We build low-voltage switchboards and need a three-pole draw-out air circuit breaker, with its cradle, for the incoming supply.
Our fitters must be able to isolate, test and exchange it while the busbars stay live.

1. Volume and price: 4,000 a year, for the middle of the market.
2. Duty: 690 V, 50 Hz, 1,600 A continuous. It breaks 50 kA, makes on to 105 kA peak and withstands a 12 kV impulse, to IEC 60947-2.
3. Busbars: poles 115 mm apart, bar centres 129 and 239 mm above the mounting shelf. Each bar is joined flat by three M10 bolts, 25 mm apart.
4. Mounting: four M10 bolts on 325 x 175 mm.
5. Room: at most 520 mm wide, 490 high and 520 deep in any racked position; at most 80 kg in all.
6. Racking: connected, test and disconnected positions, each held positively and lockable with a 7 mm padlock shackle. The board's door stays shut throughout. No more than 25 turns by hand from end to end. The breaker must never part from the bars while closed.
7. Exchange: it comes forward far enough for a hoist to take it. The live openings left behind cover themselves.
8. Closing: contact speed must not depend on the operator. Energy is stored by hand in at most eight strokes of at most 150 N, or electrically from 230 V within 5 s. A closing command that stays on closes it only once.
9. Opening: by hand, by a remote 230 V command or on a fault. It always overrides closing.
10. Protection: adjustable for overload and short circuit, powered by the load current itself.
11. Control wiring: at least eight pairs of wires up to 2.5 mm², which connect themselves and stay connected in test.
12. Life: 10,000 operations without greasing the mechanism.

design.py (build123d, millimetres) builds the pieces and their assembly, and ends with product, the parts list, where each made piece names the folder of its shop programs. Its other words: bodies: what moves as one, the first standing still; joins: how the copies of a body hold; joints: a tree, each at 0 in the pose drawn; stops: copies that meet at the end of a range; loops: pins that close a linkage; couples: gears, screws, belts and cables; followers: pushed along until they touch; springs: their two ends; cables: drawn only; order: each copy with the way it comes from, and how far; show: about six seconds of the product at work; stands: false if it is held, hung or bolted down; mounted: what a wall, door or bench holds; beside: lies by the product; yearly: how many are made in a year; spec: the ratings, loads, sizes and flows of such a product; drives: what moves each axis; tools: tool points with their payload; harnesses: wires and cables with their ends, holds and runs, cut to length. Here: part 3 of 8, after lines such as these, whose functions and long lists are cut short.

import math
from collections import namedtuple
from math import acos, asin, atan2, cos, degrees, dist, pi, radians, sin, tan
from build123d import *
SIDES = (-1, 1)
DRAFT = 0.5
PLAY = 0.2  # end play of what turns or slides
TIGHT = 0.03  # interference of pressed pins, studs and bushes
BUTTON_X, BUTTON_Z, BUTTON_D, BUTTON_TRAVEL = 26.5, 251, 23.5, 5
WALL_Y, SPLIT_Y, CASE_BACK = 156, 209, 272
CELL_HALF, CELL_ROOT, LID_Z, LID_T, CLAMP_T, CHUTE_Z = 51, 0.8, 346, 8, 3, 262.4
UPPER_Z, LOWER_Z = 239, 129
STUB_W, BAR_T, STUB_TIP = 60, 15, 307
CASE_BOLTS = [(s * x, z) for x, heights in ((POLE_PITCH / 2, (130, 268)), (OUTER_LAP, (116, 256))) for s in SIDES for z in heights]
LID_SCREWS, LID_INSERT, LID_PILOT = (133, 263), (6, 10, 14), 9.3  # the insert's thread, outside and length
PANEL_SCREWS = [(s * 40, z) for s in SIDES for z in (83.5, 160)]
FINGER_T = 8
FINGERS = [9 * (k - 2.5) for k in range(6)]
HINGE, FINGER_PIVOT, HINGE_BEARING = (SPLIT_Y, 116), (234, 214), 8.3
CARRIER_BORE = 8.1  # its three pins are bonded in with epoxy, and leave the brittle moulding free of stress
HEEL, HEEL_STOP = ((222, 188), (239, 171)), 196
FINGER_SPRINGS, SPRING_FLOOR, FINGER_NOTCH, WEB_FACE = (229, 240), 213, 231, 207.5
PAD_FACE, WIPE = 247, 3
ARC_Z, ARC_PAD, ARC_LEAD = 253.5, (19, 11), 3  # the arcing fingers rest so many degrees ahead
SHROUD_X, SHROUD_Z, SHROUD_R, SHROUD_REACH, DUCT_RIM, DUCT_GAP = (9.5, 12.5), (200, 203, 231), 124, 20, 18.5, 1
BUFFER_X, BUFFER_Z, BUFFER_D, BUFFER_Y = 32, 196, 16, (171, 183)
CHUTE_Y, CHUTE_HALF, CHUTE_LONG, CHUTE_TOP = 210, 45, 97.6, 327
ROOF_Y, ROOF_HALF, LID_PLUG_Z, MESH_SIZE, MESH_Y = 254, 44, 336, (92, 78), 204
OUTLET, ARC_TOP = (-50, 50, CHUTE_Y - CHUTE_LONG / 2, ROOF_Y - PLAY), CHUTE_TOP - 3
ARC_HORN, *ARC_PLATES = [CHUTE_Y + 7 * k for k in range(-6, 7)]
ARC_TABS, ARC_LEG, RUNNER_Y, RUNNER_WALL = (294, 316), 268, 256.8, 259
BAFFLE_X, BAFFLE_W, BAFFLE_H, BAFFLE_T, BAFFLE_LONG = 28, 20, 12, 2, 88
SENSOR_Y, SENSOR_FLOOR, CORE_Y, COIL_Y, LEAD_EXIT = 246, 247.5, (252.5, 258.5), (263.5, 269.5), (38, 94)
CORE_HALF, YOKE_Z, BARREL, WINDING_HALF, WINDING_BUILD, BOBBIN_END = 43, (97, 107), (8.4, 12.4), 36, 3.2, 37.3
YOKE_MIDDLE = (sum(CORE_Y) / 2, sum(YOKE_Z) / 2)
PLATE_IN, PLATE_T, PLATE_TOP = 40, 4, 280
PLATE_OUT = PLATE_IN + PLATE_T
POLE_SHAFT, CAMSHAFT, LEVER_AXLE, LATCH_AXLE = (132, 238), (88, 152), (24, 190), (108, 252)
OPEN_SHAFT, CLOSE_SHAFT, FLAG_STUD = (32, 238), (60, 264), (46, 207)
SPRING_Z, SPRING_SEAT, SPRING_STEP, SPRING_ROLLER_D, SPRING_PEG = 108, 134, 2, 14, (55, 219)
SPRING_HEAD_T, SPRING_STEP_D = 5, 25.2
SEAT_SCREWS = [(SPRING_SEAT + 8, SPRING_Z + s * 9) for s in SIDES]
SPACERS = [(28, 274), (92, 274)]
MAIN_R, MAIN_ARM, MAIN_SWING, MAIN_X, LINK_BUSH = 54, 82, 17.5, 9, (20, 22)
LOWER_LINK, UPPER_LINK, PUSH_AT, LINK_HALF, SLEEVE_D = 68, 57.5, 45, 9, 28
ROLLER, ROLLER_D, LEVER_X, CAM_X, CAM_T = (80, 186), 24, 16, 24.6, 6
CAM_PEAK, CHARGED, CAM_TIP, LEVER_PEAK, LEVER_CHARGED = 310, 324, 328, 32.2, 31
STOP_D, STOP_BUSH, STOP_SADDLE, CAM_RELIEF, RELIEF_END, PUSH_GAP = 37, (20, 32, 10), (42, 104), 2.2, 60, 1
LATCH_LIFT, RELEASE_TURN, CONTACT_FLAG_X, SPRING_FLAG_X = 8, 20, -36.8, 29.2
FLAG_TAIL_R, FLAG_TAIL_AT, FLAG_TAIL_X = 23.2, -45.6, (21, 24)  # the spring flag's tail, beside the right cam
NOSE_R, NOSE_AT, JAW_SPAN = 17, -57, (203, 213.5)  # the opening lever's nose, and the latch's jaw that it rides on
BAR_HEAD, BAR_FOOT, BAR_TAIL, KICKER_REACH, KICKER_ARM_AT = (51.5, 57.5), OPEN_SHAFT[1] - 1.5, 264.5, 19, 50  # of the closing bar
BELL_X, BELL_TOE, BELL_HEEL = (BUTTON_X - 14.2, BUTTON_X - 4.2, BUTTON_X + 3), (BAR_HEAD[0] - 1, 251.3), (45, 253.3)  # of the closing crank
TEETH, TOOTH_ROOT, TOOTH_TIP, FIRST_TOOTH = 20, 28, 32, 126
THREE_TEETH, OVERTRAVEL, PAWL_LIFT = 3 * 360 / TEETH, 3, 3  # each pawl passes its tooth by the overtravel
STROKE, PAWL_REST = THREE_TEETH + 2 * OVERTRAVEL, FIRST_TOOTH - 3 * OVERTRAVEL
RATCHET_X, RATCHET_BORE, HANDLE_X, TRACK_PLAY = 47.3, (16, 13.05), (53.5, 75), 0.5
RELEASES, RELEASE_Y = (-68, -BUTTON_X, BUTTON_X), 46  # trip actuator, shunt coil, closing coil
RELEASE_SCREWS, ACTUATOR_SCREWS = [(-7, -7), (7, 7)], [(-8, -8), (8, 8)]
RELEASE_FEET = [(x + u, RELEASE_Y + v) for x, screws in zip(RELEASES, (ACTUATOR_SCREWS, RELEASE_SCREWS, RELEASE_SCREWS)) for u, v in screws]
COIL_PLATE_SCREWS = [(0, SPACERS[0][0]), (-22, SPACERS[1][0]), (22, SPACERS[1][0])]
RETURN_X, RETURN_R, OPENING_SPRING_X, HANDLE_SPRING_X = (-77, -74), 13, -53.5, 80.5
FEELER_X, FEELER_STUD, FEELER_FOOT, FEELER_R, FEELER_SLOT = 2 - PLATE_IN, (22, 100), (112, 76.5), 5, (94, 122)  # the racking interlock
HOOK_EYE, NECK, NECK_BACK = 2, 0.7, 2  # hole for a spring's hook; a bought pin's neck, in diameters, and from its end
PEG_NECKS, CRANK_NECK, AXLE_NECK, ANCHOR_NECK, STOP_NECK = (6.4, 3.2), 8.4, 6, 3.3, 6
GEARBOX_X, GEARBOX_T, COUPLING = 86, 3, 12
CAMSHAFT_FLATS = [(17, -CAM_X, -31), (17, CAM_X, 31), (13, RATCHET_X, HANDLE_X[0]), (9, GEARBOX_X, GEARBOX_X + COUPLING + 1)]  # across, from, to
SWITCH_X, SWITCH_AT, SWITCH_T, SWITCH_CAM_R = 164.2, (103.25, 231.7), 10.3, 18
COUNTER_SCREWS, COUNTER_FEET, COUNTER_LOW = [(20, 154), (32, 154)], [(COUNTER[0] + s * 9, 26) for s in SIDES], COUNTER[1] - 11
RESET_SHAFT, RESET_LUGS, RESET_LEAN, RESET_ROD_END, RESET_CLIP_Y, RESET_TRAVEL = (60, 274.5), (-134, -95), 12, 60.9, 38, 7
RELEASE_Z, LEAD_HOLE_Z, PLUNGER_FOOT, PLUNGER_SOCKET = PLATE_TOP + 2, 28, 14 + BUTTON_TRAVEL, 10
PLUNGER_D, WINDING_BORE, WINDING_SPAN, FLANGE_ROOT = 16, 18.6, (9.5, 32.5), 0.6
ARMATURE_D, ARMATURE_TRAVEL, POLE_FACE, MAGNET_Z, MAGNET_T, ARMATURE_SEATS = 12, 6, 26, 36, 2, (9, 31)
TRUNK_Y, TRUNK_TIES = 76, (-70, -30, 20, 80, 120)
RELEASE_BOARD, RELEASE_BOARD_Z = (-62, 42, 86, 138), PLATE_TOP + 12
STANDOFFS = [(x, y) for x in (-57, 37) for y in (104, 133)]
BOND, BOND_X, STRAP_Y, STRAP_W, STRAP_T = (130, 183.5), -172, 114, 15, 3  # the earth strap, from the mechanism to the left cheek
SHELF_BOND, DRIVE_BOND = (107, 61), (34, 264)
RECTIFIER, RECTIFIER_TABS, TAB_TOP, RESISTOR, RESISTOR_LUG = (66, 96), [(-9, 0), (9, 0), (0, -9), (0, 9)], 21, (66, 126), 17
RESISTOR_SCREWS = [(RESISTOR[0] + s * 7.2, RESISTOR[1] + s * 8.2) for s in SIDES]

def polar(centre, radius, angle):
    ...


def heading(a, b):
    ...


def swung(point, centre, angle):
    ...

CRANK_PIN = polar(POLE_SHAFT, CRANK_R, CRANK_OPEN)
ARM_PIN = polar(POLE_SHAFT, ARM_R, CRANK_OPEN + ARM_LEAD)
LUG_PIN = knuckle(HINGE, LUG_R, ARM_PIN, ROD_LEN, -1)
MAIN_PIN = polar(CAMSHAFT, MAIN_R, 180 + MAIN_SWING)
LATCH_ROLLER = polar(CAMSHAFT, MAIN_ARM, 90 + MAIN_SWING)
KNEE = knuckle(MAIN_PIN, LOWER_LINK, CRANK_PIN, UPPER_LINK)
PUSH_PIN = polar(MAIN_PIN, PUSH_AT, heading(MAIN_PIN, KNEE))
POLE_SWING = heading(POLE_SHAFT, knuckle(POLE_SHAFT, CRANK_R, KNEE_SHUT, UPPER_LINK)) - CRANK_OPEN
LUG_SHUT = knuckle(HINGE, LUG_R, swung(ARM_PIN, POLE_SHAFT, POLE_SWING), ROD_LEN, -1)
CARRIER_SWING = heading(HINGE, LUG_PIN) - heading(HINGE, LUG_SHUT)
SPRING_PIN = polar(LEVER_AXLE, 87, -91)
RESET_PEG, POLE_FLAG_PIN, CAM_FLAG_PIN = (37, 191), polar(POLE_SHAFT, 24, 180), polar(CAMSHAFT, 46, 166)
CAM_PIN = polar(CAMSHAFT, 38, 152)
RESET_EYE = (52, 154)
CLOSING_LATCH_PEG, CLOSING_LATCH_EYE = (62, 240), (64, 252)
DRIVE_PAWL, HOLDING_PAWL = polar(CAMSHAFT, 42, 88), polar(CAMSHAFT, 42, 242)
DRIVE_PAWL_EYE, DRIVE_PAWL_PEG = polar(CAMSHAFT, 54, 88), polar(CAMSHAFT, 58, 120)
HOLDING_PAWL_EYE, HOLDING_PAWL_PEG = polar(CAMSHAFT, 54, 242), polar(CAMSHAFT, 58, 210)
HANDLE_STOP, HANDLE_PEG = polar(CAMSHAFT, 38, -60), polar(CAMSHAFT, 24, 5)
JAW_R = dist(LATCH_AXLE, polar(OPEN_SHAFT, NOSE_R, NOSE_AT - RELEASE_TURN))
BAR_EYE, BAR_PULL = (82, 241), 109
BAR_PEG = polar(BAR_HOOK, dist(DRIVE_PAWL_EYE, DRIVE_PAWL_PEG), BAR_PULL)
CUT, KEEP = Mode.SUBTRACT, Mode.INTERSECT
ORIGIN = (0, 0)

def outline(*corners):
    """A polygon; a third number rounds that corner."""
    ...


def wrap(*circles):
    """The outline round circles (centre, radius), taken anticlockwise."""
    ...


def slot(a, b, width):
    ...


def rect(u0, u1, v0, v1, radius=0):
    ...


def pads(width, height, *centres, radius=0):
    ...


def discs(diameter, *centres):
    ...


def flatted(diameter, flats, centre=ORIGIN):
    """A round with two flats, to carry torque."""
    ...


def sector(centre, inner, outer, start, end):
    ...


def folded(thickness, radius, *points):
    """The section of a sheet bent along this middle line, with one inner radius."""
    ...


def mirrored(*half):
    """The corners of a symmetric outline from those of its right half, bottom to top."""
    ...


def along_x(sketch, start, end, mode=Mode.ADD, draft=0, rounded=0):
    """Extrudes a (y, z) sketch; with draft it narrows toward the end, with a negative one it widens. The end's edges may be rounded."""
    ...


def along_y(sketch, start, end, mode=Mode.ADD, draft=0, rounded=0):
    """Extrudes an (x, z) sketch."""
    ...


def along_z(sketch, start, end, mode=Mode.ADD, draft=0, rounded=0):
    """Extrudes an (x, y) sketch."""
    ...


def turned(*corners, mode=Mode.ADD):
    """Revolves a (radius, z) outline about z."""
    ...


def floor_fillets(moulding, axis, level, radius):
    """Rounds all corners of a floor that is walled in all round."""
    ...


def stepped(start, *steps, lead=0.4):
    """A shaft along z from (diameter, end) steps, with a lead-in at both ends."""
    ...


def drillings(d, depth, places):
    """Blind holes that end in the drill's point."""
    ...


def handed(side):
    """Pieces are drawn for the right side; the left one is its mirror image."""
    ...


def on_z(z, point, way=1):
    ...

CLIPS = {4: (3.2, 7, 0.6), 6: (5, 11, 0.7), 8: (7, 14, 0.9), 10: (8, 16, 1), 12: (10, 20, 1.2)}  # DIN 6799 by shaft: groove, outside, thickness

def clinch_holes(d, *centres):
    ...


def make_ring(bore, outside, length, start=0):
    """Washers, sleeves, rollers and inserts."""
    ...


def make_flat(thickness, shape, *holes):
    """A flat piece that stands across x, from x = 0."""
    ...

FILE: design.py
def make_carrier(drilled=True):
    """Two cheeks, a web, and a lug in a shroud, drafted both ways from the hinge."""
    (inner, outer), (low, floor, roof), (heel, _) = SHROUD_X, SHROUD_Z, HEEL
    anvil = [swung((BUFFER_Y[1], BUFFER_Z + s * (BUFFER_D / 2 + 1)), HINGE, -CARRIER_SWING) for s in SIDES]  # lands square on the buffer
    with BuildPart(mode=Mode.PRIVATE) as shroud:
        along_y(rect(-outer, outer, low, 245), SPLIT_Y, 160, draft=DRAFT)
        along_x(sector(HINGE, 70, SHROUD_R, 90, 90 + SHROUD_REACH), -outer, outer, KEEP)
        along_y(rect(-inner, inner, floor, roof), SPLIT_Y, 160, CUT, -DRAFT)
        along_y(pads(7.6, 20, (0, roof + 5)), 183, 160, CUT, -DRAFT)  # for the pole arm
        along_x(slot(swung(ARM_PIN, HINGE, -CARRIER_SWING), swung(ARM_PIN, POLE_SHAFT, POLE_SWING), 17), -outer, outer, CUT)  # and for its pin
    with BuildPart() as carrier:
        along_x(wrap((HINGE, 10), (FINGER_PIVOT, 9), ((224, 241), 6), ((SPLIT_Y, 243), 4)), -37, 37)
        along_x([outline((221.5, 100), (250, 100), (250, 165), (221.5, 138, 5)),  # clear of the lower terminal and the buffers
                 outline((190, 176), (WEB_FACE, 198, 5), (WEB_FACE, 250), (190, 250))], -37, 37, CUT)
        for end in (195, 250):
            along_y(rect(-27.2, 27.2, 100, 250), SPLIT_Y, end, CUT, -DRAFT)
        for side in SIDES:
            along_x(outline(anvil[0], (SPLIT_Y, anvil[0][1] - 1), (SPLIT_Y, anvil[1][1] + 1), anvil[1]), side * 23, side * 37)
        along_y(rect(-24, 24, 100, 250), SPLIT_Y, 195, CUT, -DRAFT)
        for end in (195, 250):
            along_y(pads(7, 150, (-40, 175), (40, 175)), SPLIT_Y, end, CUT, -DRAFT)
        along_x(wrap((LUG_SHUT, 9), ((LUG_SHUT[0] - 6, floor + 1), 3), ((212, floor + 1), 3), ((212, 227), 3)), -3, 3)
        along_y(pads(4, 60, (-5, 210), (5, 210)), SPLIT_Y, 185, CUT, -DRAFT)
        add(shroud.part)
        along_x(outline((SPLIT_Y, heel[1] - 0.3), heel, (heel[0], HEEL_STOP), (216, HEEL_STOP + 4, 2), (216, 247), (SPLIT_Y, 247.5)),
                -28, 28)  # stops the heels
        along_y(discs(7.4, *[(x, z) for x in FINGERS for z in FINGER_SPRINGS]), 216, SPRING_FLOOR, CUT, 1)
        if drilled:
            along_x(discs(CARRIER_BORE, HINGE, FINGER_PIVOT, LUG_SHUT), -37, 37, CUT)
    return carrier.part


def finger_blank(*head):
    """The ropes are welded to its slanted heel; the springs stand in its notches."""
    along_x(outline(*HEEL, (243, 196, 10), (243, 226, 2), *head, (229, 265, 2), (229, 223.5, 1), (HEEL[0][0], 215, 8)), -FINGER_T / 2, FINGER_T / 2)
    along_x([discs(8.1, FINGER_PIVOT), *[rect(228, FINGER_NOTCH, z - 3.7, z + 3.7) for z in FINGER_SPRINGS]], -FINGER_T / 2, FINGER_T / 2, CUT)


def make_finger():
    with BuildPart() as finger:
        finger_blank((PAD_FACE, 231, 1), (PAD_FACE, 247, 2), (238, 265, 3))
    return finger.part


def make_arcing_finger():
    """Its long tip rolls from the silver pad up on to the arcing pad, and parts there after all the others."""
    with BuildPart() as finger:
        finger_blank(*[(*swung((PAD_FACE, z), FINGER_PIVOT, -ARC_LEAD), 1) for z in (231, ARC_Z + 8.5)], (245, 265, 2))
    return finger.part


def make_tip(low, crest, top):
    """A crowned contact from three (thickness, z) points of its face."""
    face = [(PAD_FACE + thickness, z) for thickness, z in (low, crest, top)]
    with BuildPart() as tip:
        with BuildSketch(Plane.YZ):
            with BuildLine():
                Polyline(face[2], (PAD_FACE, top[1]), (PAD_FACE, low[1]), face[0])
                ThreePointArc(*face)
            make_face()
        extrude(amount=FINGER_T / 2, both=True)
    return tip.part


def make_finger_tip():
    return make_tip((WIPE - 0.6, UPPER_Z - 6), (WIPE, UPPER_Z), (WIPE - 0.6, UPPER_Z + 6))


def make_arcing_tip():
    return make_tip((WIPE - 0.6, UPPER_Z - 6), (WIPE + 0.7, ARC_Z - 3.5), (WIPE + 0.2, ARC_Z + 6.5))


def make_rod():
    """Insulates the pole shaft from the carrier."""
    pocket = slot(*[polar(a, 12.5, heading(a, b)) for a, b in ((ARM_PIN, LUG_PIN), (LUG_PIN, ARM_PIN))], 11)
    with BuildPart() as rod:
        along_x(slot(ARM_PIN, LUG_PIN, 16), 0, 6)
        along_x(pocket, 0, 1.5, CUT, 5)
        along_x(pocket, 6, 4.5, CUT, 5)
        along_x(discs(8.1, ARM_PIN, LUG_PIN), 0, 6, CUT)
    return rod.part


def arc_tabs():
    return pads(2 * CHUTE_HALF + 7, 10.05, *[(0, z) for z in ARC_TABS], radius=1)


def make_arc_plate():
    with BuildPart() as plate:
        along_y([outline(*mirrored((3, 306, 2), (5, 297, 4), (30.1, 281, 6), (30.1, ARC_LEG, 1), (CHUTE_HALF, ARC_LEG, 1),
                                   (CHUTE_HALF, ARC_TOP, 1))), *arc_tabs()], -1, 1)
    return plate.part


def make_chute_wall():
    """Drawn about the middle of the chute, so that it serves both sides."""
    tabs = [(y - CHUTE_Y, z) for y in (ARC_HORN, *ARC_PLATES) for z in ARC_TABS]
    with BuildPart() as wall:
        along_x(rect(-CHUTE_LONG / 2, CHUTE_LONG / 2, CHUTE_Z, CHUTE_TOP, 2), CHUTE_HALF, CHUTE_HALF + 5, draft=1)
        along_x(pads(2.1, 10, *tabs), CHUTE_HALF, CHUTE_HALF + 5, CUT)
        along_x(pads(3.4, 11.4, *tabs), CHUTE_HALF + 2.8, CHUTE_HALF + 5, CUT, -1)
        along_x(pads(BAFFLE_LONG + 0.6, BAFFLE_T + 0.1, (0, ARC_LEG - BAFFLE_T / 2)), CHUTE_HALF, BAFFLE_X + BAFFLE_W, CUT)
    return wall.part


def make_inlet_baffle():
    """Keeps the arc off the plates' legs, and gives off gas that drives it upward."""
    x, z = BAFFLE_X, ARC_LEG - BAFFLE_T
    with BuildPart() as baffle:
        along_y([rect(x, x + BAFFLE_W, z, ARC_LEG), rect(x, x + BAFFLE_T, z, z + BAFFLE_H)], -BAFFLE_LONG / 2, BAFFLE_LONG / 2)
    return baffle.part


def make_diffuser():
    """A tray, whose rim keeps the mesh from the runner and from the walls."""
    with BuildPart() as diffuser:
        along_z(rect(*OUTLET, 2), CHUTE_TOP, LID_PLUG_Z, draft=1)
        along_z([*pads(*(size + PLAY for size in MESH_SIZE), (0, MESH_Y), radius=2), *pads(MESH_SIZE[0], 4, (0, ROOF_Y - 5.5), radius=1.5)],
                CHUTE_TOP + 3, LID_PLUG_Z, CUT, -1)
        floor_fillets(diffuser, Axis.Z, CHUTE_TOP + 3, 1.2)
        along_z(discs(8, *[(12 * i, MESH_Y + 12 * k) for i in range(-3, 4) for k in range(-2, 3)]), CHUTE_TOP, CHUTE_TOP + 3, CUT, -1)
    return diffuser.part


def make_filter_mesh():
    with BuildPart() as mesh:
        along_z(pads(*MESH_SIZE, (0, MESH_Y), radius=2), LID_PLUG_Z, CHUTE_TOP + 3, rounded=1.5)
    return mesh.part


def make_chute_lid():
    """The outlets are slits in its edges, so that a ribbed beam of 52 x 18 runs between them; 5 bar stress it to 56 MPa."""
    top = LID_Z + LID_T
    with BuildPart() as lid:
        along_z(rect(-50, 50, 122.5, CASE_BACK - 0.5, 2), LID_Z, top, draft=1)
        along_z(rect(*OUTLET, 2), LID_Z, LID_PLUG_Z, draft=1)  # the plug and its cores
        along_z(pads(15, MESH_SIZE[1], *[(s * 11.5, MESH_Y + 3) for s in SIDES], radius=4), LID_PLUG_Z, LID_Z - 1, CUT, 1)
        for end in (LID_PLUG_Z, top):
            along_z(pads(26, 6, *[(s * 39, 168 + 14 * k) for s in SIDES for k in range(6)], radius=2), LID_Z, end, CUT, -1)
        along_z([rect(-41.3, 41.3, *sorted((y + s * 14, y - s * 15.3)), 1) for y, s in zip(LID_SCREWS, SIDES)], top, top - CLAMP_T, CUT, 1)
        along_z(rect(-0.8, 0.8, 149, 247), top, top + 0.8)
        along_z(discs(7.5, *[(0, y) for y in LID_SCREWS]), LID_Z, top, CUT, -1)
    return lid.part


def make_lid_clamp():
    with BuildPart() as clamp:
        along_z(rect(-41, 41, -9, 15, 1), -CLAMP_T, 0)
        along_z(discs(3, (-15, 0), (15, 0)), -CLAMP_T, 0, CUT)
        with Locations(Pos()):
            CounterSinkHole(4, 6.72, CLAMP_T, 90)
    return clamp.part


def make_lid_insert():
    """It cuts its own thread in the case, and holds 6 kN."""
    return make_ring(*LID_INSERT, -LID_INSERT[2])


def sensor_room(mode):
    """It leaves a sleeve round the stub."""
    along_y(rect(-44.8, 44.8, 90.2, 153.8, 1.5) - pads(STUB_W + 4.2, BAR_T + 4.2, (0, LOWER_Z), radius=2), CASE_BACK, SENSOR_FLOOR, mode, DRAFT, rounded=0.8)
    along_y(discs(3.2, LEAD_EXIT), SENSOR_FLOOR, SENSOR_Y - 5, mode)


def sensor_ribs(mode):
    """Core and coil lie on these until the resin has set."""
    along_y(pads(5, 1.2, *[(s * 41, z) for s in SIDES for z in (104, 144)]), SENSOR_FLOOR, CORE_Y[0], mode, DRAFT)
    along_y(pads(1.4, 3.9, *[(s * 20, 152.55) for s in SIDES]) + pads(5, 1.4, *[(s * 34.2, LOWER_Z - 5) for s in SIDES]), SENSOR_FLOOR, COIL_Y[0], mode, DRAFT)


def make_sensor_case():
    with BuildPart() as case:
        along_y(rect(-46.5, 46.5, 88.5, 155.5, 3), CASE_BACK, SENSOR_Y, draft=DRAFT, rounded=2.2)
        along_y(discs(5.7, LEAD_EXIT), SENSOR_Y, SENSOR_Y - 5, draft=1)  # the four leads leave through this nozzle
        sensor_room(CUT)
        sensor_ribs(Mode.ADD)
        along_y(pads(STUB_W + 1.2, BAR_T + 1.2, (0, LOWER_Z), radius=0.8), SENSOR_Y, CASE_BACK, CUT, DRAFT)
    return case.part


def make_sensor_core():
    """The narrow legs saturate, and the gapped shunt then keeps the winding under 470 ampere-turns, whatever the load."""
    with BuildPart() as core:
        along_y(rect(-CORE_HALF, CORE_HALF, YOKE_Z[1], 150), *CORE_Y)
        along_y([rect(-38, 38, 118.6, 145), rect(-38, 38, YOKE_Z[0], 112.6), rect(-0.2, 0.2, 112, 119)], *CORE_Y, CUT)
    return core.part


def make_sensor_yoke():
    """Goes through the wound bobbin, and is then bonded across the core's legs."""
    with BuildPart() as yoke:
        along_y(rect(-CORE_HALF, CORE_HALF, *YOKE_Z), *CORE_Y)
    return yoke.part


def make_sensor_bobbin(bored=True):
    (y, z), (wide, high) = YOKE_MIDDLE, BARREL
    flanges = [rect(*sorted((s * WINDING_HALF, s * BOBBIN_END)), z - 10, z + 10) for s in SIDES]
    with BuildPart() as bobbin:
        along_x(pads(wide, high, YOKE_MIDDLE, radius=1.2), -WINDING_HALF, WINDING_HALF)
        for side in SIDES:
            along_y(flanges, y, y + side * (wide / 2 + WINDING_BUILD + 0.3))
        cheeks = bobbin.faces().filter_by(Axis.X)
        fillet([edge for cheek in cheeks for wire in cheek.inner_wires() for edge in wire.edges()], FLANGE_ROOT)
        for side in SIDES * bored:
            along_x(pads(wide - 2.3, high - 2.3, YOKE_MIDDLE), 0, side * BOBBIN_END, CUT, -DRAFT / 2)
    return bobbin.part


def make_supply_winding():
    bobbin = make_sensor_bobbin(bored=False)
    with BuildPart() as winding:
        along_x(pads(*(size + 2 * WINDING_BUILD for size in BARREL), YOKE_MIDDLE, radius=1.2 + WINDING_BUILD), -WINDING_HALF, WINDING_HALF)
        add(bobbin, mode=CUT)
    return winding.part


def coil_ring(build):
    along_y(pads(84 + 2 * build, 43 + 2 * build, (0, LOWER_Z), radius=10 + build), COIL_Y[0] + 1 - build, COIL_Y[1] - 1 + build)
    along_y(pads(70 - 2 * build, 29 - 2 * build, (0, LOWER_Z), radius=3 - build), *COIL_Y, CUT)


def make_coil_former():
    with BuildPart() as former:
        coil_ring(0)
    return former.part


def make_measuring_coil():
    """An air-cored toroid."""
    former = make_coil_former()
    with BuildPart() as coil:
        coil_ring(1)
        add(former, mode=CUT)
        along_y(discs(0.6, (38.5, LOWER_Z - 8.7)), COIL_Y[0], COIL_Y[0] + 2, CUT)  # its start comes out here
    return coil.part


def make_sensor_potting():
    held = [make_sensor_core(), make_sensor_yoke(), make_sensor_bobbin(bored=False), make_supply_winding(), make_coil_former(), make_measuring_coil()]
    with BuildPart() as potting:
        sensor_room(Mode.ADD)
        sensor_ribs(CUT)
        add(held, mode=CUT)
    return potting.part


def make_sensor_panel():
    with BuildPart() as panel:
        along_y(rect(-49, 49, 79, 166, 3), CASE_BACK, CASE_BACK + 2)
        along_y([*pads(STUB_W + 1, BAR_T + 1, (0, LOWER_Z)), discs(3.2, *PANEL_SCREWS)], CASE_BACK, CASE_BACK + 2, CUT)
    return panel.part


# ---------------------------------------------------------------- mechanism, all of it

def make_mechanism_plate(side):
    back = WALL_Y - 2 * PLATE_T
    with BuildPart() as plate:
        along_x(outline((12, 92, 4), (146, 92, 2), (154, 100, 2), (154, 113, 2), (back, 114), (back, PLATE_TOP - 0.5), (23, PLATE_TOP - 0.5), (20, PLATE_TOP - 4),
                        (20, 228, 4), (12, 218, 4)), PLATE_IN, PLATE_OUT)
        for x, z in CASE_BOLTS[2:4]:
            along_z(folded(PLATE_T, 4, (PLATE_IN + 2, back - 2), (PLATE_IN + 2, WALL_Y - 2), (68, WALL_Y - 2)), z - 11.5, z + 11.5)
            along_y(discs(6.6, (x, z)), back, WALL_Y, CUT)
        along_x([slot(POLE_SHAFT, (170, POLE_SHAFT[1]), 20.6), rect(CRANK_PIN[0] - 8, 160, 193, 219.5, 3),  # the window's front edge backs up the buffers
                 discs(22 - TIGHT, CAMSHAFT), discs(10, LEVER_AXLE, LATCH_AXLE, OPEN_SHAFT, CLOSE_SHAFT), discs(6.6, *SEAT_SCREWS, *SPACERS),
                 discs(5, FLAG_STUD, POLE_FLAG_PIN)], PLATE_IN, PLATE_OUT, CUT)
        if side > 0:
            along_x([discs(10, HANDLE_STOP), discs(6, HOLDING_PAWL), discs(4 - TIGHT, HOLDING_PAWL_PEG, CLOSING_LATCH_PEG)], PLATE_IN,
                    PLATE_OUT, CUT)
        else:
            along_x([discs(8, SPRING_PEG), discs(5, FEELER_STUD), discs(6, BOND), discs(3, *COUNTER_SCREWS),
                     sector(OPEN_SHAFT, 9, 20.5, -52, 16)], PLATE_IN, PLATE_OUT, CUT)  # the opening lever's tongue reaches through this window
        handed(side)
    return plate.part


def make_plate_spacer():
    with BuildPart() as spacer:
        along_x(pads(12, 12), -PLATE_IN, PLATE_IN)
        for side in SIDES:
            along_x(discs(6), side * PLATE_IN, side * (PLATE_IN - 12), CUT)
        along_z(discs(4, *[(x, 0) for x, _ in COIL_PLATE_SCREWS]), -6, 6, CUT)
        drillings(7.8, 2.92, [on_z(-6, ORIGIN, -1)])  # seat of the latch spring
    return spacer.part


def necks(d, wide, *middles):
    """Each holds a spring's hook."""
    for z in middles:
        turned((d / 2, z - wide / 2), (d, z - wide / 2), (d, z + wide / 2), (d / 2, z + wide / 2), mode=CUT)


def grooves(shaft, *starts):
    groove, _, thickness = CLIPS[shaft]
    for start in starts:
        end = start + (thickness + 0.05) * (1 if start > 0 else -1)
        turned((groove / 2, start), (shaft, start), (shaft, end), (groove / 2, end), mode=CUT)


def make_seat_bar():
    with BuildPart() as bar:
        along_y(pads(2 * PLATE_IN, 30, (0, SPRING_Z)), SPRING_SEAT, SPRING_SEAT + 16)
        along_y(discs(16, (0, SPRING_Z)), SPRING_SEAT, SPRING_SEAT + 16, CUT)
        for side in SIDES:
            along_x(discs(6, *SEAT_SCREWS), side * PLATE_IN, side * (PLATE_IN - 14), CUT)
    return bar.part


AXLE_CLIP, CLOSING_LATCH_X, BELL_CLIP = PLATE_OUT + PLAY, 33, BELL_X[0] - 1.1
CLOSING_LATCH_CLIPS, BAR_CLIPS = [(x - 1.1, x + 4.1) for x in (CLOSING_LATCH_X, BUTTON_X - 2)]
NOTCH_W, OPENING_NOTCH = 6, (0, heading(OPEN_SHAFT, LATCH_AXLE) + RELEASE_TURN)  # its place along the shaft, and the way it faces
CLOSING_NOTCH = (CLOSING_LATCH_X + 2, heading(CLOSE_SHAFT, LEVER_AXLE) - RELEASE_TURN)


def make_axle(*more_grooves):
    with BuildPart() as axle:
        stepped(-47, (9.95, 47))
        grooves(10, -AXLE_CLIP, AXLE_CLIP, *more_grooves)
    return axle.part


def make_half_shaft(notch_at, notch_faces, *pins, clips=()):
    """Its notch lets a latch's tail pass once it has turned."""
    with BuildPart() as shaft:
        stepped(RETURN_X[0] - 5, (9.95, 47))
        grooves(10, -AXLE_CLIP, AXLE_CLIP, *clips)
        along_z(outline(*[swung(p, ORIGIN, notch_faces) for p in ((0, -6), (6, -6), (6, 6), (0, 6))]), notch_at - NOTCH_W / 2,
                notch_at + NOTCH_W / 2, CUT)
        with Locations(*[Pos(0, 0, z) * Rot(0, 0, way) * Rot(0, 90, 0) for z, way in pins]):
            Cylinder(1.5, 12, mode=CUT)
    return shaft.part


def make_opening_shaft():
    return make_half_shaft(*OPENING_NOTCH, (RETURN_X[0], 90), (-BUTTON_X, 135), (BUTTON_X, 0))


def make_closing_shaft():
    return make_half_shaft(*CLOSING_NOTCH, (RETURN_X[1], 0), (BUTTON_X, 135), clips=[BELL_CLIP])


def make_release_lever(drilled=True):
    """Turns the closing shaft; only the closing bar reaches its leg."""
    with BuildPart() as lever:
        for end in (-4, 4):
            along_x([discs(16), rect(-2, 2, 0, 18, 1)], 0, end, draft=DRAFT)
            along_x(discs(10), 0, end, CUT, -DRAFT)
        if drilled:
            with Locations(Rot(45, 0, 0)):
                Cylinder(1.5, 18, mode=CUT)
    return lever.part


def make_closing_crank(drilled=True):
    """Loose on the closing shaft. The button pushes its heel and the coil its paddle, and its toe pushes the closing bar: so neither closes a breaker
    that is not ready. The bar's spring hangs on its tail, and returns it."""
    (y, z), (left, middle, right), ankle = CLOSE_SHAFT, BELL_X, (48, 252.8)
    arms = [rect(y - 19, y - 9, z - 2, z + 2, 1), wrap(((y - 11.5, z), 1.9), (ankle, 1.6), (BELL_TOE, 0.8)), slot(BELL_HEEL, ankle, 3)]
    with BuildPart() as crank:
        along_x([discs(16, CLOSE_SHAFT), slot(CLOSE_SHAFT, BAR_PEG, 4), discs(8.5, BAR_PEG), rect(y - 12, y, z - 2, z + 2)], middle, left, draft=DRAFT)
        along_x(arms, middle - 4, right)
        along_x([discs(10.05, CLOSE_SHAFT), discs(3.4, BAR_PEG)], middle, left, CUT, -DRAFT)
        if drilled:
            along_x(discs(3.9, BAR_PEG), middle, left, CUT)
    return crank.part


def make_opening_lever(drilled=True):
    """Its legs meet the button and the shunt coil, its tongue the trip actuator, its nose the interlock lever and the latch's jaw."""
    x = -BUTTON_X
    nose = outline(*[polar(ORIGIN, NOSE_R - sunk, NOSE_AT - back) for sunk, back in ((0, 22), (0, 0), (4, 4), (4, 22))])
    with BuildPart() as lever:
        for hub_end, nose_end in ((x - 6.5, FEELER_X - 1.5), (x + 12, 2.5)):
            along_x([discs(16), rect(-2, 2, 0, 18, 1), rect(0, 15, -3, 2), sector(ORIGIN, 7, NOSE_R - 2, NOSE_AT - 21, NOSE_AT - 5)], x, hub_end, draft=DRAFT)
            along_x(nose, x, nose_end, draft=DRAFT)
            along_x(rect(10, 19, -3, 2, 1), x, hub_end if hub_end > x else RELEASES[0] - 3, draft=DRAFT)
            along_x(discs(10), x, hub_end, CUT, -DRAFT)
        if drilled:
            with Locations(Pos(x, 0, 0) * Rot(45, 0, 0)):
                Cylinder(1.5, 40, mode=CUT)
    return lever.part


def make_closing_bar():
    """Drawn ready to close: its head stands between crank and release lever. A turned opening shaft presses on its foot, and a closed pole shaft
    lifts its tail; the head then drops under the crank's toe, and cannot rise again while button or coil holds that over it."""
    (front, back), (y, z), top = BAR_HEAD, LATCH_AXLE, BUTTON_Z + 1.5
    return make_flat(4, [outline((42, BAR_FOOT - 5, 1), (60, BAR_FOOT - 5, 8), (y, z - 8), (y + 7, z), (y + 7, BAR_TAIL, 2), (138, BAR_TAIL, 1),
                                 (138, BAR_TAIL + 6, 2), (y, BAR_TAIL + 6, 4), (y - 6, z + 9, 2), (y - 14, z + 9, 5), (y - 14, z - 3, 2), (88, 244, 4),
                                 (back, 244, 1), (back, top, 1.5), (front, top, 0.8), (front, 246), (front + 2, 243), (front + 2, BAR_FOOT, 1),
                                 (42, BAR_FOOT, 1)), discs(16, LATCH_AXLE)],
                     wrap(((y - BUTTON_TRAVEL - 0.5, z), 5.5), ((y - 0.1, z), 5.1)), discs(HOOK_EYE, BAR_EYE))


def make_camshaft():
    with BuildPart() as shaft:
        stepped(-47, (15.95, -30.8), (19.95, 30.8), (15.95, HANDLE_X[0] - PLAY), (11.95, GEARBOX_X + COUPLING))
        grooves(12, HANDLE_X[1] + PLAY)
        for flats, start, end in CAMSHAFT_FLATS:
            along_z(pads(4, 20, (-flats / 2 - 2, 0), (flats / 2 + 2, 0)), start, end, CUT)
    return shaft.part

def lever_lift(turn):
    """The drive lever's angle when the cam has turned so far: it starts below the stop, rises ever more gently, and falls a little toward the latch."""
    if turn > CAM_PEAK:
        return LEVER_PEAK - (LEVER_PEAK - LEVER_CHARGED) * ((turn - CAM_PEAK) / (CHARGED - CAM_PEAK)) ** 1.5
    turn = max(turn, 0)
    return LEVER_PEAK * sin(radians(90 * turn / CAM_PEAK)) ** 1.3 - CAM_RELIEF * cos(radians(90 * min(turn / RELIEF_END, 1))) ** 2


def cam_point(turn):
    before, centre, after = [swung(swung(ROLLER, LEVER_AXLE, lever_lift(t)), CAMSHAFT, -t) for t in (turn - 0.5, turn, turn + 0.5)]
    return polar(centre, ROLLER_D / 2 + 0.03, heading(before, after) - 90)


def make_cam():
    rise = [cam_point(turn) for turn in (*range(-40, 300, 20), 300, CAM_PEAK, 318, CHARGED, CAM_TIP)]
    with BuildPart() as cam:
        with BuildSketch(Plane.YZ):
            with BuildLine():
                Spline(*rise)
                Line(rise[-1], rise[0])
            make_face()
        extrude(amount=CAM_T)
        along_x([flatted(20, 17.05, CAMSHAFT), discs(10 - TIGHT, CAM_PIN), discs(4, CAM_FLAG_PIN)], 0, CAM_T, CUT)
    return cam.part


def make_lever_plate():
    """Its edge drives the toggle's push pin past dead centre; then its saddle lands on the cam spacer."""
    edge = heading(LEVER_AXLE, PUSH_PIN) + degrees(asin((4 + PUSH_GAP) / dist(LEVER_AXLE, PUSH_PIN)))
    back, front = STOP_SADDLE
    return make_flat(4, [wrap((LEVER_AXLE, 9), (SPRING_PIN, 9), ((30, 176), 8)),
                         outline((24, 199), (30, 170), polar(LEVER_AXLE, 21, edge), (*polar(LEVER_AXLE, 60, edge), 1), polar(CAMSHAFT, 16, front),
                                 polar(CAMSHAFT, 16, back), (*polar(CAMSHAFT, 24, back), 3), (92, 197, 10))],
                     discs(STOP_D, CAMSHAFT), discs(10.05, LEVER_AXLE), discs(8, ROLLER), discs(8.2, SPRING_PIN), discs(3, RESET_PEG))


def make_main_link():
    elbow = swung((101, 188), CAMSHAFT, MAIN_SWING)
    return make_flat(4, [wrap((CAMSHAFT, 16), (MAIN_PIN, 8.5)), wrap((CAMSHAFT, 14.5), (elbow, 9)), wrap((elbow, 9), (LATCH_ROLLER, 8.5)),
                         wrap((MAIN_PIN, 7), (RESET_EYE, 3))],
                     discs(LINK_BUSH[1], CAMSHAFT), discs(8, MAIN_PIN, LATCH_ROLLER), discs(HOOK_EYE, RESET_EYE))


def make_link_bush():
    """Bored over size by as much as pressing it in closes it."""
    return make_ring(*[d + 2 * TIGHT for d in LINK_BUSH], 4)


def make_lower_link():
    return make_flat(6, slot(MAIN_PIN, KNEE, 2 * LINK_HALF), discs(8, MAIN_PIN, KNEE), discs(8 - TIGHT, PUSH_PIN))


def make_upper_link():
    return make_flat(3, slot(KNEE, CRANK_PIN, 2 * LINK_HALF), discs(8, KNEE), discs(10, CRANK_PIN))


def make_opening_latch():
    """Drawn lifted, riding on the main link's roller. Its jaw keeps the half-shaft turned until its tail is back under it."""
    def lifted(y, z, *radius):
        return *swung((y, z), LATCH_AXLE, -LATCH_LIFT), *radius

    (top, low), track = [angle - LATCH_LIFT for angle in JAW_SPAN], MAIN_ARM + 6.02
    with BuildPart() as latch:
        along_x([discs(18, LATCH_AXLE), outline(lifted(33.3, 233.1), lifted(33.9, 230.9), lifted(43, 228.8, 1), lifted(43, 222, 1),
                                                polar(LATCH_AXLE, JAW_R + 0.5, top), polar(LATCH_AXLE, JAW_R + 0.5, low), polar(CAMSHAFT, track - 1, 113),
                                                lifted(82.3, 230), lifted(82.3, 236.6), lifted(84.9, 240.3), lifted(99, 240.3, 3), (110, 246), (106, 258),
                                                (93.5, 258), (93.5, 262), (90.5, 262), (90.5, 258), (84, 258, 4), (60, 250, 10), lifted(41, 233.1, 4))], -2, 2)
        along_x([sector(CAMSHAFT, 60, track, 88, 117), sector(LATCH_AXLE, JAW_R, JAW_R + 2, top - 1, low + 1), discs(9.92, LATCH_AXLE)], -2, 2, CUT)
    return latch.part


def make_closing_latch():
    contact = polar(swung(CAM_PIN, CAMSHAFT, CHARGED), 5.02, 156)
    return make_flat(4, [discs(18, LEVER_AXLE), outline((24, 182), polar(contact, 1.5, 246), (*polar(contact, 8, 66), 1), (58, 198.5, 5),
                                                        (37, 198.5, 3), (37, 212, 6), (50, 225, 10), (70.5, 257.3, 1),
                                                        polar(CLOSE_SHAFT, 5.05, -31.5), (43, 230, 10), (25, 212, 10), (18, 194))],
                     discs(10, LEVER_AXLE), discs(HOOK_EYE, CLOSING_LATCH_EYE))


def make_spring_head():
    """The drive lever's roller runs on its face, between the lever's plates; the inner spring stands on the step that centres the outer one."""
    with BuildPart() as head:
        turned((0, -SPRING_HEAD_T), (13, -SPRING_HEAD_T), (17, -1), (17, 0), (SPRING_STEP_D / 2, 0, 0.5), (SPRING_STEP_D / 2, SPRING_STEP),
               (4.95, SPRING_STEP, 0.8), (4.95, 69.6), (4.55, 70), (0, 70))
    return head.part


def make_spring_guide():
    with BuildPart() as guide:
        stepped(-48, (18, -SPRING_STEP), (SPRING_STEP_D, 0), (16 + TIGHT, 16))
        along_z(discs(10), -49, 16, CUT)
    return guide.part


def make_pole_shaft():
    with BuildPart() as shaft:
        stepped(-186, (15.95, -169.8), (20, 169.8), (15.95, 186))
        along_y(discs(4, (0, SWITCH_X - 2 * SWITCH_T)), -11, 11, CUT)
    return shaft.part


def make_pole_arm():
    return make_flat(6, wrap((POLE_SHAFT, 16), (ARM_PIN, 9)), discs(20.1, POLE_SHAFT), discs(8, ARM_PIN))


def make_drive_arm():
    return make_flat(6, wrap((POLE_SHAFT, 16), (CRANK_PIN, 10), (ARM_PIN, 9)), discs(20.1, POLE_SHAFT), discs(8, ARM_PIN), discs(10, CRANK_PIN))


def make_spring_arm():
    return make_flat(6, wrap((POLE_SHAFT, 16), (CRANK_PIN, 10)), discs(20.1, POLE_SHAFT), discs(10, CRANK_PIN))


def make_flag_arm():
    return make_flat(6, wrap((POLE_SHAFT, 15), (POLE_FLAG_PIN, 5.5)), discs(20.1, POLE_SHAFT), discs(4 - TIGHT, POLE_FLAG_PIN))


def make_crank_pin():
    with BuildPart() as pin:
        stepped(-70, (9.95, 9.4))
        grooves(10, -6.4, 6.4)
        necks(CRANK_NECK, 2.5, OPENING_SPRING_X)
    return pin.part


def make_spring_peg():
    """Necks hold the hooks of the opening spring and of both return springs; z = 0 is the plate's inner face."""
    near, *far = (-x - PLATE_IN for x in (OPENING_SPRING_X, *RETURN_X))
    with BuildPart() as peg:
        stepped(0, (8 + TIGHT, PLATE_T), (11, PLATE_T + 1.2), (8, min(far) - 4), (4.5, max(far) + 3))
        necks(PEG_NECKS[0], 2.5, near)
        necks(PEG_NECKS[1], 1.1, *far)
    return peg.part


def make_handle_stop():
    """Plug welded into the right plate, whose outer face is z = 0; its neck holds the handle's spring."""
    neck = HANDLE_SPRING_X - PLATE_OUT
    with BuildPart() as stud:
        stepped(1 - PLATE_T, (9.9, 0), (20, 2.5), (10, neck - 5.2), (8, neck + 3))
        necks(STOP_NECK, 1.6, neck)
    return stud.part


def make_interlock_lever():
    """The cradle's cam lifts its foot; its head then turns the opening shaft, so that the breaker trips and cannot latch. It rests on a flag stud."""
    (y, z), foot, head, back = FEELER_STUD, FEELER_FOOT[0], polar(OPEN_SHAFT, NOSE_R, NOSE_AT)[0] + 0.4, FLAG_STUD[0] - 4.5
    return make_flat(2, [outline((y - 7, z - 7, 6), (55, z - 7, 10), (foot - FEELER_R, 86, 3), (foot - FEELER_R, FEELER_FOOT[1]),
                                 (foot + FEELER_R, FEELER_FOOT[1]), (foot + FEELER_R, 97, 6), (40, 114, 10), (47, 192, 10), (back, 202, 2), (back, 212, 2),
                                 (head + 5, 218, 3), (head + 5, 225, 2), (head, 225, 0.5), (head, 219.5, 1), (34, 212, 4), (35, 186, 10), (y - 7, z + 5, 10)),
                         discs(2 * FEELER_R, FEELER_FOOT)], discs(6.1, FEELER_STUD))


def make_contact_flag():
    way = heading(FLAG_STUD, POLE_FLAG_PIN)
    with BuildPart() as flag:
        along_x([wrap((FLAG_STUD, 7), (polar(FLAG_STUD, 72, way), 5)), wrap((FLAG_STUD, 6), (polar(FLAG_STUD, 36.5, 179), 4))], CONTACT_FLAG_X, -34.1)
        along_x(discs(11, FLAG_STUD), -34.1, -27.2, draft=DRAFT)
        for end in (-39.5, -13.5):
            along_x(sector(FLAG_STUD, 38.8, 41, 172, 208), CONTACT_FLAG_X, end, draft=DRAFT)
        along_x([discs(6.1, FLAG_STUD), slot(polar(FLAG_STUD, 67, way), polar(FLAG_STUD, 72.2, way), 4.1)], CONTACT_FLAG_X, -27, CUT, -DRAFT)
    return flag.part


def make_spring_flag():
    """Its weight keeps its foot on the lever's axle. The cam's pin meets its tail only past the peak, as the spring carries the cam on to the latch."""
    (left, right), (y, z) = FLAG_TAIL_X, LEVER_AXLE
    knee, tip = (polar(FLAG_STUD, reach, FLAG_TAIL_AT) for reach in (12, FLAG_TAIL_R))
    with BuildPart() as flag:
        along_x(slot(FLAG_STUD, knee, 4), right, SPRING_FLAG_X + 2, draft=1)
        along_x(slot(FLAG_STUD, tip, 4), right, left, draft=DRAFT)
        along_x(discs(13, FLAG_STUD), SPRING_FLAG_X - 2, left, CUT, -1)
        along_x([wrap((FLAG_STUD, 7), (polar(FLAG_STUD, 36.5, 179), 4)), slot((y, FLAG_STUD[1]), (y, z + 7), 4)], SPRING_FLAG_X - 2, SPRING_FLAG_X + 2)
        along_x(discs(11, FLAG_STUD), SPRING_FLAG_X + 2, 36.8, draft=DRAFT)
        for end in (13.5, 39.5):
            along_x(sector(FLAG_STUD, 38.8, 41, 172, 212), SPRING_FLAG_X, end, draft=DRAFT)
            along_x(discs(6.1, FLAG_STUD), SPRING_FLAG_X, end, CUT, -DRAFT)
    return flag.part


def make_ratchet():
    """Three teeth are left out, so that the handle idles at full charge."""
    corners = []
    for k in range(TEETH):
        angle = FIRST_TOOTH + k * 360 / TEETH
        root, tips = polar(CAMSHAFT, TOOTH_ROOT, angle), [polar(CAMSHAFT, TOOTH_TIP, angle + a) for a in (0, 2)]
        corners += [(*root, 20)] if k in (2, 3, 4) else [(*root, 0.5), *tips]
    return make_flat(6, outline(*corners), flatted(*RATCHET_BORE, CAMSHAFT))


def make_drive_pawl():
    """Drawn lifted, on the back of a tooth."""
    def lifted(radius, angle, *corner):
        return *swung(polar(CAMSHAFT, radius, angle), DRIVE_PAWL, -PAWL_LIFT), *corner

    return make_flat(4, [wrap((DRIVE_PAWL, 7.5), (DRIVE_PAWL_EYE, 3)),
                         outline(lifted(28.3, PAWL_REST, 0.5), lifted(33.5, PAWL_REST - 9, 4), lifted(36, 88), lifted(48, 92),
                                 lifted(39, PAWL_REST, 3))],
                     discs(8, DRIVE_PAWL), discs(HOOK_EYE, DRIVE_PAWL_EYE))


def make_holding_pawl():
    """A hook that draws on the tooth behind the gap."""
    face = PAWL_REST + STROKE + 360 / TEETH - OVERTRAVEL
    return make_flat(4, [wrap((HOLDING_PAWL, 7.5), (HOLDING_PAWL_EYE, 3)),
                         outline((*polar(CAMSHAFT, 26.95, face), 0.5), (*polar(CAMSHAFT, 34, face - 10), 1), (*polar(CAMSHAFT, 42, face - 4), 4),
                                 (*polar(CAMSHAFT, 44, 218), 20), polar(CAMSHAFT, 47, 240), polar(CAMSHAFT, 36, 240), (*polar(CAMSHAFT, 35, 218), 20),
                                 (*polar(CAMSHAFT, 34, face), 0.8))],
                     discs(8, HOLDING_PAWL), discs(HOOK_EYE, HOLDING_PAWL_EYE))


def make_handle(drilled=True):
    """A tray, open to the right, with ribs from its hub."""
    left, right = HANDLE_X
    way = heading(CAMSHAFT, HANDLE_STOP)
    short = degrees(TRACK_PLAY / dist(CAMSHAFT, HANDLE_STOP))  # the track's ends still stop the stroke
    swing = Edge.make_circle(dist(CAMSHAFT, HANDLE_STOP), Plane((*CAMSHAFT, 0)), way - STROKE + short, way - short)
    with BuildSketch(mode=Mode.PRIVATE) as shape:
        add([discs(96, CAMSHAFT), sector(CAMSHAFT, 40, 61, 150, 236),
             outline((0, 308, 2), (0, 204, 3), (44, 168), (97.6, 186), (97.6, 199, 7.5), (52, 222, 30), (26, 262, 60), (15, 308, 4))])
    with BuildSketch(mode=Mode.PRIVATE) as track:
        SlotArc(swing, 10.05 + 2 * TRACK_PLAY)
    with BuildSketch(mode=Mode.PRIVATE) as pockets:
        add([discs(89.6, CAMSHAFT), sector(CAMSHAFT, 40, 57.8, 150, 232.5),
             outline((3.4, 304.6), (3.4, 205.6), (46, 170.6), (94, 188), (94, 197.2), (50, 219.4, 33), (23, 260.8, 63), (12.5, 304.6))])
        add([discs(19, CAMSHAFT), discs(16, DRIVE_PAWL), discs(10, DRIVE_PAWL_PEG, HANDLE_PEG),
             *[slot(CAMSHAFT, polar(CAMSHAFT, 62, angle), 2.6) for angle in (5, 45, 88, 155, 195, 270)],
             *[slot(DRIVE_PAWL_PEG, end, 2.6) for end in (CAMSHAFT, (0, DRIVE_PAWL_PEG[1] + 10))],
             *pads(90, 2.6, *[(30, z) for z in (230, 255, 280)])], mode=CUT)
        SlotArc(swing, 16 + 2 * TRACK_PLAY, mode=CUT)
    cells = [offset(offset(face, -1.5), 1.5) for face in pockets.faces() if face.area > 60]  # with round corners
    with BuildPart() as handle:
        along_x(shape.sketch, left, right, draft=DRAFT)
        along_x(cells, right, left + 3.5, CUT, DRAFT, rounded=1.2)
        along_x(discs(14, DRIVE_PAWL), left, RATCHET_X + 4.4)
        along_x([track.sketch, discs(11, CAMSHAFT), discs(7, DRIVE_PAWL)], left - 2, right, CUT, -DRAFT)
        along_x(discs(12.5, DRIVE_PAWL), right, RATCHET_X + 26.4, CUT)
        along_x(discs(3.3, DRIVE_PAWL_PEG, HANDLE_PEG), left, right, CUT, -DRAFT)
        if drilled:
            along_x([discs(12.1, CAMSHAFT), discs(8, DRIVE_PAWL), discs(3.9, DRIVE_PAWL_PEG, HANDLE_PEG)], RATCHET_X, right, CUT)
    return handle.part


def make_coil_plate():
    """Carries the releases, their board and the motor's rectifier, and guides the buttons; the wires are tied along it and its arm."""
    with BuildPart() as plate:
        along_x(folded(2, 2, (18, 238), (18, PLATE_TOP + 1), (140, PLATE_TOP + 1)), -87, 46)
        along_z([rect(0, TRUNK_TIES[-1] + 8, TRUNK_Y - 5, TRUNK_Y + 5, 3), rect(0, 87, TRUNK_Y, 140, 3),
                 *pads(14, 26, (SHELF_BOND[0], SHELF_BOND[1] + 5), radius=3)], PLATE_TOP, RELEASE_Z)
        along_z([clinch_holes(4, RECTIFIER, SHELF_BOND), discs(2.5, *RESISTOR_SCREWS), *pads(6, 2.5, (TRUNK_TIES[3], TRUNK_Y + 4), radius=1)], PLATE_TOP,
                RELEASE_Z, CUT)
        along_z([discs(4.5, *COIL_PLATE_SCREWS), discs(10.4, *[(x, RELEASE_Y) for x in RELEASES]), discs(4.2, *STANDOFFS), discs(3.4, *RELEASE_FEET),
                 *pads(6, 2.5, *[(x, TRUNK_Y + s * 4.5) for x in TRUNK_TIES[:3] for s in SIDES], radius=1)], PLATE_TOP, RELEASE_Z, CUT)
        along_y(discs(6.3, (-BUTTON_X, BUTTON_Z), (BUTTON_X, BUTTON_Z)), 16, 20, CUT)
    return plate.part


def make_rectifier():
    with BuildPart() as bridge:
        along_z(pads(28.5, 28.5, radius=2), 0, 11)
        along_z(pads(0.8, 6.3, *RECTIFIER_TABS[:2]) + pads(6.3, 0.8, *RECTIFIER_TABS[2:]), 11, TAB_TOP)
        along_z(discs(5), 0, 11, CUT)
    return bridge.part


def make_brake_resistor():
    with BuildPart() as resistor:
        along_z(pads(19, 11, RESISTOR), 0, 10)
        along_z(pads(4.6, 5.4, *RESISTOR_SCREWS), 0, 2)
        along_z(pads(2 * RESISTOR_LUG, 2.5, RESISTOR), 5.5, 6.5)
        along_z(discs(2.7, *RESISTOR_SCREWS), 0, 2, CUT)
    return resistor.part


def make_release_board():
    """Fuses both coils, and cuts every closing command to one pulse of 0.2 s, whether the breaker closes or not."""
    with BuildPart() as board:
        along_z(rect(*RELEASE_BOARD, 2), 0, 1.6)
        along_z(discs(3.2, *STANDOFFS), 0, 1.6, CUT)
    return board.part


def make_release_yoke():
    with BuildPart() as yoke:
        along_z(discs(32), 0, 40)
        along_z(discs(28), 0, 40, CUT)
        along_y(discs(6, (0, LEAD_HOLE_Z)), 0, 17, CUT)
    return yoke.part


def make_release_core():
    with BuildPart() as core:
        stepped(0, (28.04, 6), (PLUNGER_D, 14))
        turned((0, 0), (2.05, 0), (2.05, 3.56), (3.75, 4.18), (3.75, 14), (0, 14), mode=CUT)
        along_z(discs(3, *RELEASE_SCREWS), 0, 6, CUT)
    return core.part


def make_release_bobbin():
    bore, barrel = PLUNGER_D / 2, WINDING_BORE / 2
    with BuildPart() as bobbin:
        turned((bore + 0.05, 6), (13.8, 6), (13.8, 7.35), (barrel, 7.5, FLANGE_ROOT), (barrel, 34.5, FLANGE_ROOT), (13.8, 34.65), (13.8, 36), (bore + 0.32, 36))
        along_z(rect(-6, 6, 13.3, 14), 6, 36, CUT)  # this flat keeps the gate's vestige off the yoke
    return bobbin.part


def make_plunger():
    """It has no shoulder that could cling to the cap."""
    with BuildPart() as plunger:
        stepped(PLUNGER_FOOT, (PLUNGER_D - 0.1, 45), lead=0.3)
        drillings(4 - TIGHT, PLUNGER_SOCKET + 1, [on_z(PLUNGER_FOOT, ORIGIN, -1)])
    return plunger.part


def make_push_rod(shaft):
    """It is not magnetic, and ends on the opening lever or the closing crank; a clip under the core is the plunger's back stop."""
    tip, top = shaft[1] + 2 - RELEASE_Z, PLUNGER_FOOT + PLUNGER_SOCKET
    with BuildPart() as rod:
        turned((0, tip), (2, tip, 1.9), (2, top - 0.3), (1.7, top), (0, top))
        grooves(4, 0)
    return rod.part


def make_coil_wrap():
    """Tape over the winding and in its margins keeps 230 V from the earthed yoke."""
    barrel, (low, top) = WINDING_BORE / 2, WINDING_SPAN
    with BuildPart() as tape:
        turned((barrel, low - 2, FLANGE_ROOT), (13.7, low - 2), (13.7, top + 2), (barrel, top + 2, FLANGE_ROOT), (barrel, top), (13.3, top), (13.3, low),
               (barrel, low))
    return tape.part


def make_actuator_base():
    """Guides the armature, and leads the flux from the yoke into it."""
    with BuildPart() as base:
        stepped(0, (28.04, 6 - MAGNET_T), (PLUNGER_D, 15))
        along_z([discs(ARMATURE_D), discs(3, *ACTUATOR_SCREWS)], 0, 15, CUT)
    return base.part


def make_actuator_pole():
    """Hangs under the magnet. When the winding is pulsed, the flux leaves the armature for the gap round this flange."""
    with BuildPart() as pole:
        stepped(POLE_FACE, (PLUNGER_D, MAGNET_Z - 2), (26.6, MAGNET_Z), lead=0.3)
        drillings(7.5, ARMATURE_SEATS[1] - POLE_FACE, [on_z(POLE_FACE, ORIGIN, -1)])
    return pole.part


def make_actuator_cap():
    with BuildPart() as cap:
        along_z(discs(28.1), MAGNET_Z + MAGNET_T, 40)
    return cap.part


def make_armature():
    """The magnet holds it up with about 65 N against a spring of 32 N. Its stem ends on the opening lever, and its collar works the reset shaft."""
    tip, r, collar = OPEN_SHAFT[1] + 2 - RELEASE_Z, ARMATURE_D / 2 - 0.04, RESET_SHAFT[1] + 4.6 - RELEASE_Z
    with BuildPart() as armature:
        turned((0, tip), (2, tip, 1.9), (2, collar), (5, collar), (5, ARMATURE_TRAVEL), (r, ARMATURE_TRAVEL), (r, POLE_FACE), (0, POLE_FACE))
        drillings(7.5, POLE_FACE - ARMATURE_SEATS[0], [on_z(POLE_FACE, ORIGIN)])
    return armature.part


def switch_housing():
    """A microswitch of size V3, with tabs of 4.8."""
    along_z(pads(27.8, 15.9, radius=1), 0, SWITCH_T)
    along_z(discs(3.1, (-11.1, 5.15), (11.1, -5.15)), 0, SWITCH_T, CUT)
    along_z([rect(-9.25, -8.75, -15.95, -7), *pads(9, 0.5, (17.4, 4.5), (17.4, -1.5))], 2.75, 7.55)


def make_switch_body():
    with BuildPart() as body:
        switch_housing()
        along_y(discs(3.4, (6.3, SWITCH_T / 2)), 2.55, 8, CUT)
    return body.part


def make_switch_plunger():
    with BuildPart() as plunger:
        along_y(discs(3.2, (6.3, SWITCH_T / 2)), 4.75, 10.75)
        fillet(plunger.edges().group_by(Axis.Y)[-1], 1)
    return plunger.part


def make_switch_cam(drilled=True):
    lobe, middle = polar(POLE_SHAFT, 7.9, 180 - POLE_SWING), SWITCH_X - 2 * SWITCH_T
    with BuildPart() as cam:
        for end in (middle - 20, middle + 20):
            along_x(wrap((POLE_SHAFT, SWITCH_CAM_R), (lobe, 12)), middle, end, draft=DRAFT)
            along_x(discs(20.1, POLE_SHAFT), middle, end, CUT, -DRAFT)
        if drilled:
            along_z(discs(4, (middle, POLE_SHAFT[0])), 210, 270, CUT)
    return cam.part
